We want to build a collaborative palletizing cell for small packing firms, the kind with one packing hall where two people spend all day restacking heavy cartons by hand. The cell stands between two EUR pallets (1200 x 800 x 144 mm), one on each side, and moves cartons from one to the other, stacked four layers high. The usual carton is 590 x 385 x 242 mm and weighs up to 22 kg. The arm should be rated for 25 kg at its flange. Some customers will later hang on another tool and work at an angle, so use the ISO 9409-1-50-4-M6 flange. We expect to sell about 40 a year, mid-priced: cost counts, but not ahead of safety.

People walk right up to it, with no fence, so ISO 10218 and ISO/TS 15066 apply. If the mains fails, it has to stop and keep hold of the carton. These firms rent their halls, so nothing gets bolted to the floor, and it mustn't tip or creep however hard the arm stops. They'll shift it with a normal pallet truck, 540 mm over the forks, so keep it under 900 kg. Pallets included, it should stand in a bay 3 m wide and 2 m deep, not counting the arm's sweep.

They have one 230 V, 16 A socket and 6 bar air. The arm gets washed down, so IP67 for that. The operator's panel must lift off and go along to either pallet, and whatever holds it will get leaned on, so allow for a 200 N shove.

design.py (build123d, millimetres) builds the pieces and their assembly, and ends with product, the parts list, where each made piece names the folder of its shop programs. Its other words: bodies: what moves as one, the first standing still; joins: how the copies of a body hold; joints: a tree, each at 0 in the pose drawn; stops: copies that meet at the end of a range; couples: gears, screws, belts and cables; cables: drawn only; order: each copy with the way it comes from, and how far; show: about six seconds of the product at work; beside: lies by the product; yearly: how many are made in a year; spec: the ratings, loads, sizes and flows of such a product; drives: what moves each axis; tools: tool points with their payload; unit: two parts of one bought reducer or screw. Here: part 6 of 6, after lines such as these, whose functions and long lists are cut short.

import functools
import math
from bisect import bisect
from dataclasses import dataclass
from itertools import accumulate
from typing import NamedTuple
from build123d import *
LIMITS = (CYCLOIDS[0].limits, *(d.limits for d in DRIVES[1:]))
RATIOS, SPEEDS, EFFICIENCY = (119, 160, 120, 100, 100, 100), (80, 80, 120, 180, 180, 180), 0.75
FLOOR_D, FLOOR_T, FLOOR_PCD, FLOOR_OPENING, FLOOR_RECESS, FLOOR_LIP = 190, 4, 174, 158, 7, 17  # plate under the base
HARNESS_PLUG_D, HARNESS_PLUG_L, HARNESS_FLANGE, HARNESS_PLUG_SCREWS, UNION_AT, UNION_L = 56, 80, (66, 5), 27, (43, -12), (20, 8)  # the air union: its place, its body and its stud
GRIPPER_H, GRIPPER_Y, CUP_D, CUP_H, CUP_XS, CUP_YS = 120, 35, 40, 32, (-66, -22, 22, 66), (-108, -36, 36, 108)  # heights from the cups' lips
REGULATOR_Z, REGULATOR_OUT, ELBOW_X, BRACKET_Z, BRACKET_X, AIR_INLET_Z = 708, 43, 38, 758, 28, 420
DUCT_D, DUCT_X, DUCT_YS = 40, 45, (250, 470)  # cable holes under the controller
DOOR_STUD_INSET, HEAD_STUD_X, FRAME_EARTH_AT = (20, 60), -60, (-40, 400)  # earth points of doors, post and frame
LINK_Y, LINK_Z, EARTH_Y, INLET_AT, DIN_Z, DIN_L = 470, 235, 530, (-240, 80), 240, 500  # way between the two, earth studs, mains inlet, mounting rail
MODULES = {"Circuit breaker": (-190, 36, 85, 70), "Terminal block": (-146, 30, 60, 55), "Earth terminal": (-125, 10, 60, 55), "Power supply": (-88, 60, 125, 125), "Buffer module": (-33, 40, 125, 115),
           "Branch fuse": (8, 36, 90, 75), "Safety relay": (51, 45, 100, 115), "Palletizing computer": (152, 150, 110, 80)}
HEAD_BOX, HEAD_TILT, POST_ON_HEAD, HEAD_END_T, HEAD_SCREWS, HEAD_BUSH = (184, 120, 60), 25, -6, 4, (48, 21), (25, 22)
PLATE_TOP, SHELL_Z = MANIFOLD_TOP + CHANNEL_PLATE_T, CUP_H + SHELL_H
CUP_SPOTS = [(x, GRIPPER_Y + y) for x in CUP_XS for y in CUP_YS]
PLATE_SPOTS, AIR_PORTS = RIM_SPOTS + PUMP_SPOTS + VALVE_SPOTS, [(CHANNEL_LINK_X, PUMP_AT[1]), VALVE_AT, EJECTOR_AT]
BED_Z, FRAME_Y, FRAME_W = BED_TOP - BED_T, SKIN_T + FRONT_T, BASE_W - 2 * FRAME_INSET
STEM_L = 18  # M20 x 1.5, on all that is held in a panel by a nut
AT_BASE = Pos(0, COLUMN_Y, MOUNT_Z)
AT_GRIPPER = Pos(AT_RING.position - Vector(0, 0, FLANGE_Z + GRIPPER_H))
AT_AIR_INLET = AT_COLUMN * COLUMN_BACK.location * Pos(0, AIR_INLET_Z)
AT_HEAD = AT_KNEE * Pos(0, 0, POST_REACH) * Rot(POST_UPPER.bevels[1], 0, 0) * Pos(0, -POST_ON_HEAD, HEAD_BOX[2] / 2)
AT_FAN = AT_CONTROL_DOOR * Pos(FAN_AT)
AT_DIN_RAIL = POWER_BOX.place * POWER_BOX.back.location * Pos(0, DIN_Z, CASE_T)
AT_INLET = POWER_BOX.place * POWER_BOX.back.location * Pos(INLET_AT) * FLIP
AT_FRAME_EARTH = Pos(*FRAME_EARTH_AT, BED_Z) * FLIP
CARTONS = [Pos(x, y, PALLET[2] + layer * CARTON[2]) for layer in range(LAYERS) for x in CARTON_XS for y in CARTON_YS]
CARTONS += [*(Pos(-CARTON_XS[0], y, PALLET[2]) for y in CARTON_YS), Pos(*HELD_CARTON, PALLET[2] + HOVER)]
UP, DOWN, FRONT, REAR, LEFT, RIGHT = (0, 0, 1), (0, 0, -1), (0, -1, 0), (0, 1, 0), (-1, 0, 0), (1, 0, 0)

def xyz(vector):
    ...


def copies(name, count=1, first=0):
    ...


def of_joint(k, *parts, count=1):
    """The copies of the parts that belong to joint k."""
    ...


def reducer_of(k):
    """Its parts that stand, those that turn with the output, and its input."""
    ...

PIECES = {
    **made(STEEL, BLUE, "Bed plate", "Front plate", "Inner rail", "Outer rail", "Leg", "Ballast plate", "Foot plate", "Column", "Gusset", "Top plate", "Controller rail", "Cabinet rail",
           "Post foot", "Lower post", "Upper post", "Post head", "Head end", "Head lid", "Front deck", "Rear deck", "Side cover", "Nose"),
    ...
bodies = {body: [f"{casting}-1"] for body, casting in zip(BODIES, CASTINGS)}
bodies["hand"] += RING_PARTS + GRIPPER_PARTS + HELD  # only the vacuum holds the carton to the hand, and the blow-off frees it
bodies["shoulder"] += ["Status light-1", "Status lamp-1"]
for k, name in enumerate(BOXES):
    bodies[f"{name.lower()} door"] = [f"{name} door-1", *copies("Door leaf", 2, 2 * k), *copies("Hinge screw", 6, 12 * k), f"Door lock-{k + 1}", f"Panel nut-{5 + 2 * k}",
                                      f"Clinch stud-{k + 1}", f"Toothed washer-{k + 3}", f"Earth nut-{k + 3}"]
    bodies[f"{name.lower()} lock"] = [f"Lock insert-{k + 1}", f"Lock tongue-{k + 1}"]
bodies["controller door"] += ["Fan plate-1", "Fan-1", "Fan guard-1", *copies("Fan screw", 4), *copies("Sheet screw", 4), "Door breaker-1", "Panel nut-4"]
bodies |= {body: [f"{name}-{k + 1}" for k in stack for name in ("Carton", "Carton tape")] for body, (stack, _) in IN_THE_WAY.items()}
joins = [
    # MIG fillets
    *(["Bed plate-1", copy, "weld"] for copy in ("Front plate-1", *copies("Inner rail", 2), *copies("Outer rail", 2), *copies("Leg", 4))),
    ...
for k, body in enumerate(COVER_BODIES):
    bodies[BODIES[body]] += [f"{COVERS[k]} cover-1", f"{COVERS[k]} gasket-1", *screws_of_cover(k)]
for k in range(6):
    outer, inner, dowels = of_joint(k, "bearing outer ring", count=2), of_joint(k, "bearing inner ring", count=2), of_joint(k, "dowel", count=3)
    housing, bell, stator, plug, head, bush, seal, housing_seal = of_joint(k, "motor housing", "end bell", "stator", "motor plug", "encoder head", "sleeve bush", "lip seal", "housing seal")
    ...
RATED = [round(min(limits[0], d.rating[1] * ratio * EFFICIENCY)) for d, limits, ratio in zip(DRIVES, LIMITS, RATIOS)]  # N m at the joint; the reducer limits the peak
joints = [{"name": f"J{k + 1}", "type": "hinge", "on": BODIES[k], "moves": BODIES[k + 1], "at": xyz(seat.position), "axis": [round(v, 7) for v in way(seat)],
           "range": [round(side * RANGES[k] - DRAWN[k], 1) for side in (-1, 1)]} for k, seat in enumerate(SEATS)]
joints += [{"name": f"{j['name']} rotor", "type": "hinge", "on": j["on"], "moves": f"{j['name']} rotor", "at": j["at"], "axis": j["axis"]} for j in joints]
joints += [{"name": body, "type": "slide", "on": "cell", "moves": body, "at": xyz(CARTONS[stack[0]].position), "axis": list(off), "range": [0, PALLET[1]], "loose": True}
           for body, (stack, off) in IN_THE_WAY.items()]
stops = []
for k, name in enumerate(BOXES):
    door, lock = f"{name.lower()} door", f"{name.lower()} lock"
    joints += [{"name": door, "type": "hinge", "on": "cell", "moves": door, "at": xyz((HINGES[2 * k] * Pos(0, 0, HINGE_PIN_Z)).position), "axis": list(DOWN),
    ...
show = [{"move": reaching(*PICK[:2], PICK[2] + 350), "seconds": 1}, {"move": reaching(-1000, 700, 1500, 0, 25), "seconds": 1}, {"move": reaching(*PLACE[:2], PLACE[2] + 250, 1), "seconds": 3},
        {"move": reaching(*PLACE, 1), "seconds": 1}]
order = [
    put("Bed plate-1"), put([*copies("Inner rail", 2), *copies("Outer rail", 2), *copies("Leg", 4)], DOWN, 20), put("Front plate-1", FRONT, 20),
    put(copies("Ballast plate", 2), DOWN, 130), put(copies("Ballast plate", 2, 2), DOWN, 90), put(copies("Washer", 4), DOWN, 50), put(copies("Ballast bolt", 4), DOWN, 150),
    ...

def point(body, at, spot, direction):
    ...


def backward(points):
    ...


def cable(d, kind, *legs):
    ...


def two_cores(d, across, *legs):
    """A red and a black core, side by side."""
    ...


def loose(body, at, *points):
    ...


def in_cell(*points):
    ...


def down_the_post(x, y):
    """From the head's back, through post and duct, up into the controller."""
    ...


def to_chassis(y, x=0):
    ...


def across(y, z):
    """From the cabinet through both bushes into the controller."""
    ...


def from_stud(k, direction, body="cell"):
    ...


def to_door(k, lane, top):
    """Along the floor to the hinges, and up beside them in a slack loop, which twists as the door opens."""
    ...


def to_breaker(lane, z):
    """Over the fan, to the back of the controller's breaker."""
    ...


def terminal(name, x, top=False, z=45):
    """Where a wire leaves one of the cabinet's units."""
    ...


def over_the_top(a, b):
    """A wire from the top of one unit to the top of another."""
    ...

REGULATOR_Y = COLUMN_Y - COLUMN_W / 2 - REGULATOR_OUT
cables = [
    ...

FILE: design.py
    cable(7, "power", terminal("Terminal block", -8), in_cell((-125, LINK_Y + 40, 258, (0, -1, -1))), across(0, -9), in_cell((52, LINK_Y - 28, 222, (1, -0.5, 0)), (180, 380, 222, FRONT)), to_breaker(42, 4)),
    cable(7, "power", backward(to_chassis(300, 20)), in_cell((150, 295, 240, (1, -0.3, -0.6))), to_breaker(54, -4)),
    cable(3, "earth", [point("cell", AT_INLET, (5, 0, -STEM_L), DOWN)], in_cell((-100, 600, 245, FRONT)), backward(from_stud(1, REAR))),
    cable(3, "earth", from_stud(1, FRONT), in_cell((-104, LINK_Y + 22, LINK_Z - 8, FRONT)), across(8, -9), in_cell((30, LINK_Y + 20, LINK_Z - 10, REAR)), backward(from_stud(0, FRONT))),
    cable(3, "earth", from_stud(0, UP), to_chassis(EARTH_Y - 12, -90)),
    cable(3, "earth", from_stud(0, DOWN), in_cell((20, 505, 214, (0.5, -1, 0)), (DUCT_X - 13, DUCT_YS[1] + 3, 197, DOWN), (DUCT_X - 13, DUCT_YS[1] + 3, BED_Z, DOWN), (10, 430, 110, (-1, -1, 0))),
          [point("cell", AT_FRAME_EARTH, (5, 0, 2), LEFT)]),
    cable(3, "earth", from_stud(4, RIGHT), [point("cell", AT_HEAD, (-16, POST_ON_HEAD, -12), RIGHT)], down_the_post(0, -0.2), in_cell((60, 340, 258, REAR), (40, EARTH_Y - 20, 262, (-0.5, 1, 0))),
          backward(from_stud(0, (0, -0.7, 0.7)))),
    cable(3, "earth", from_stud(0, REAR), in_cell((60, 548, 222, RIGHT), (190, 480, 212, FRONT)), to_door(0, DOOR_STUD_INSET[0], 270), backward(from_stud(2, DOWN, "controller door"))),
    cable(3, "earth", from_stud(1, UP), in_cell((-130, 545, 262, LEFT)), to_door(1, DOOR_STUD_INSET[0], 298), backward(from_stud(3, DOWN, "cabinet door"))),
    *two_cores(1.6, Vector(RIGHT), backward(to_chassis(270, 30)), to_door(0, 30, 230),
               [point("controller door", AT_FAN, (-75, 72, -14), RIGHT), point("controller door", AT_FAN, (-30, 46, -14), FRONT)]),
    cable(5, "power", over_the_top(("Terminal block", -8), ("Power supply", -10))),
    cable(3, "earth", from_stud(1, (0, 0.7, 0.7)), in_cell((-110, 535, 300, (-0.5, -0.3, 1))), backward(terminal("Earth terminal", 0))),
    cable(3, "earth", terminal("Earth terminal", 0, True), [point("cell", AT_DIN_RAIL, (MODULES["Earth terminal"][0] - 2, 70, 45), REAR), point("cell", AT_DIN_RAIL, (MODULES["Earth terminal"][0] + 8, 82, 45), RIGHT)],
          backward(terminal("Power supply", -19, True))),
    cable(5, "power", over_the_top(("Power supply", 10), ("Buffer module", -10))),
    cable(5, "power", over_the_top(("Buffer module", 10), ("Branch fuse", -10))),
    cable(3, "lead", terminal("Buffer module", 0), [point("cell", AT_DIN_RAIL, (5, -88, 70), RIGHT)], backward(terminal("Safety relay", -12))),
    cable(4, "lead", over_the_top(("Branch fuse", 0), ("Safety relay", 0))),
    cable(4, "lead", over_the_top(("Branch fuse", 10), ("Palletizing computer", -40))),
    cable(6, "power", terminal("Branch fuse", 0), in_cell((-135, LINK_Y - 15, 272, (0.3, 1, -1))), across(-9, -8), in_cell((40, LINK_Y - 45, LINK_Z + 5, (0.6, -1, 0.3))), to_chassis(370)),
    cable(5.5, "bus", terminal("Palletizing computer", -40), in_cell((-135, 400, 250, REAR)), across(-9, 8), in_cell((36, LINK_Y - 36, LINK_Z + 22, (0.6, -1, 0.6))), to_chassis(385, -15)),
    cable(6, "lead", terminal("Safety relay", 0), in_cell((-130, 430, 262, REAR)), across(0, 8), in_cell((34, LINK_Y - 24, LINK_Z + 18, (1, -1.5, 0.3))), to_chassis(400)),
    cable(8, "air", [point("cell", AT_AIR_INLET, (0, 0, -14), DOWN)], in_cell((-30, 915, 520, UP), (-ELBOW_X, 860, 660, UP), (-ELBOW_X, 800, REGULATOR_Z, FRONT), (-ELBOW_X, REGULATOR_Y + 24, REGULATOR_Z, FRONT))),
    cable(8, "air", in_cell((ELBOW_X, REGULATOR_Y + 24, REGULATOR_Z, REAR), (ELBOW_X, 820, REGULATOR_Z, REAR), (ELBOW_X, 880, 790, UP)),
          loose("cell", AT_BASE, (*UNION_AT, -80, UP), (*UNION_AT, FLOOR_RECESS - FLOOR_T - UNION_L[0], UP))),
]

product = {
    "name": "Collaborative palletizing cell",
    "yearly": 40,
    "pieces": PIECES,
    "bodies": bodies,
    "joins": joins,
    "joints": joints,
    "stops": stops,
    "couples": [{"follows": f"J{k + 1} rotor", "drive": f"J{k + 1}", "ratio": -RATIOS[k], "between": [reducer_of(k)[2], reducer_of(k)[1][-1]], "unit": True} for k in range(6)],
    "drives": [{"joint": f"J{k + 1}", "by": of_joint(k, "stator", "rotor"), "rated": RATED[k], "peak": LIMITS[k][1], "speed": SPEEDS[k], "brake": True} for k in range(6)],
    "tools": [{"on": "Manifold-1", "at": xyz(AT_GRIPPER.position), "payload_kg": 22}],  # with the gripper's 3.5 it puts 25.5 on the flange, half a kilogram over the rating
    "cables": cables,
    "beside": [*copies("Pallet", 2), *copies("Carton", len(CARTONS) - 1), *copies("Carton tape", len(CARTONS) - 1)],
    "order": order,
    "show": show,
    "spec": {"grams": 770000,  # 510 kg for the ballasted base, 74 for the column, 51 for enclosures and post, 135 for the arm with its gripper
             "volts": 230, "watts": 3000, "mates": [["Tool flange-1", "PCD 50"]],  # the chassis's rating; the controller caps its amplifiers at 2000 W
             "flows": [{"of": "air", "bar": -0.6, "bore": 3.5, "in": xyz((AT_GRIPPER * Pos(*CUP_SPOTS[0], CUP_H - 8)).position),
                        "out": xyz((AT_GRIPPER * Pos(*AIR_PORTS[0], PLATE_TOP + 4)).position)}]},
}
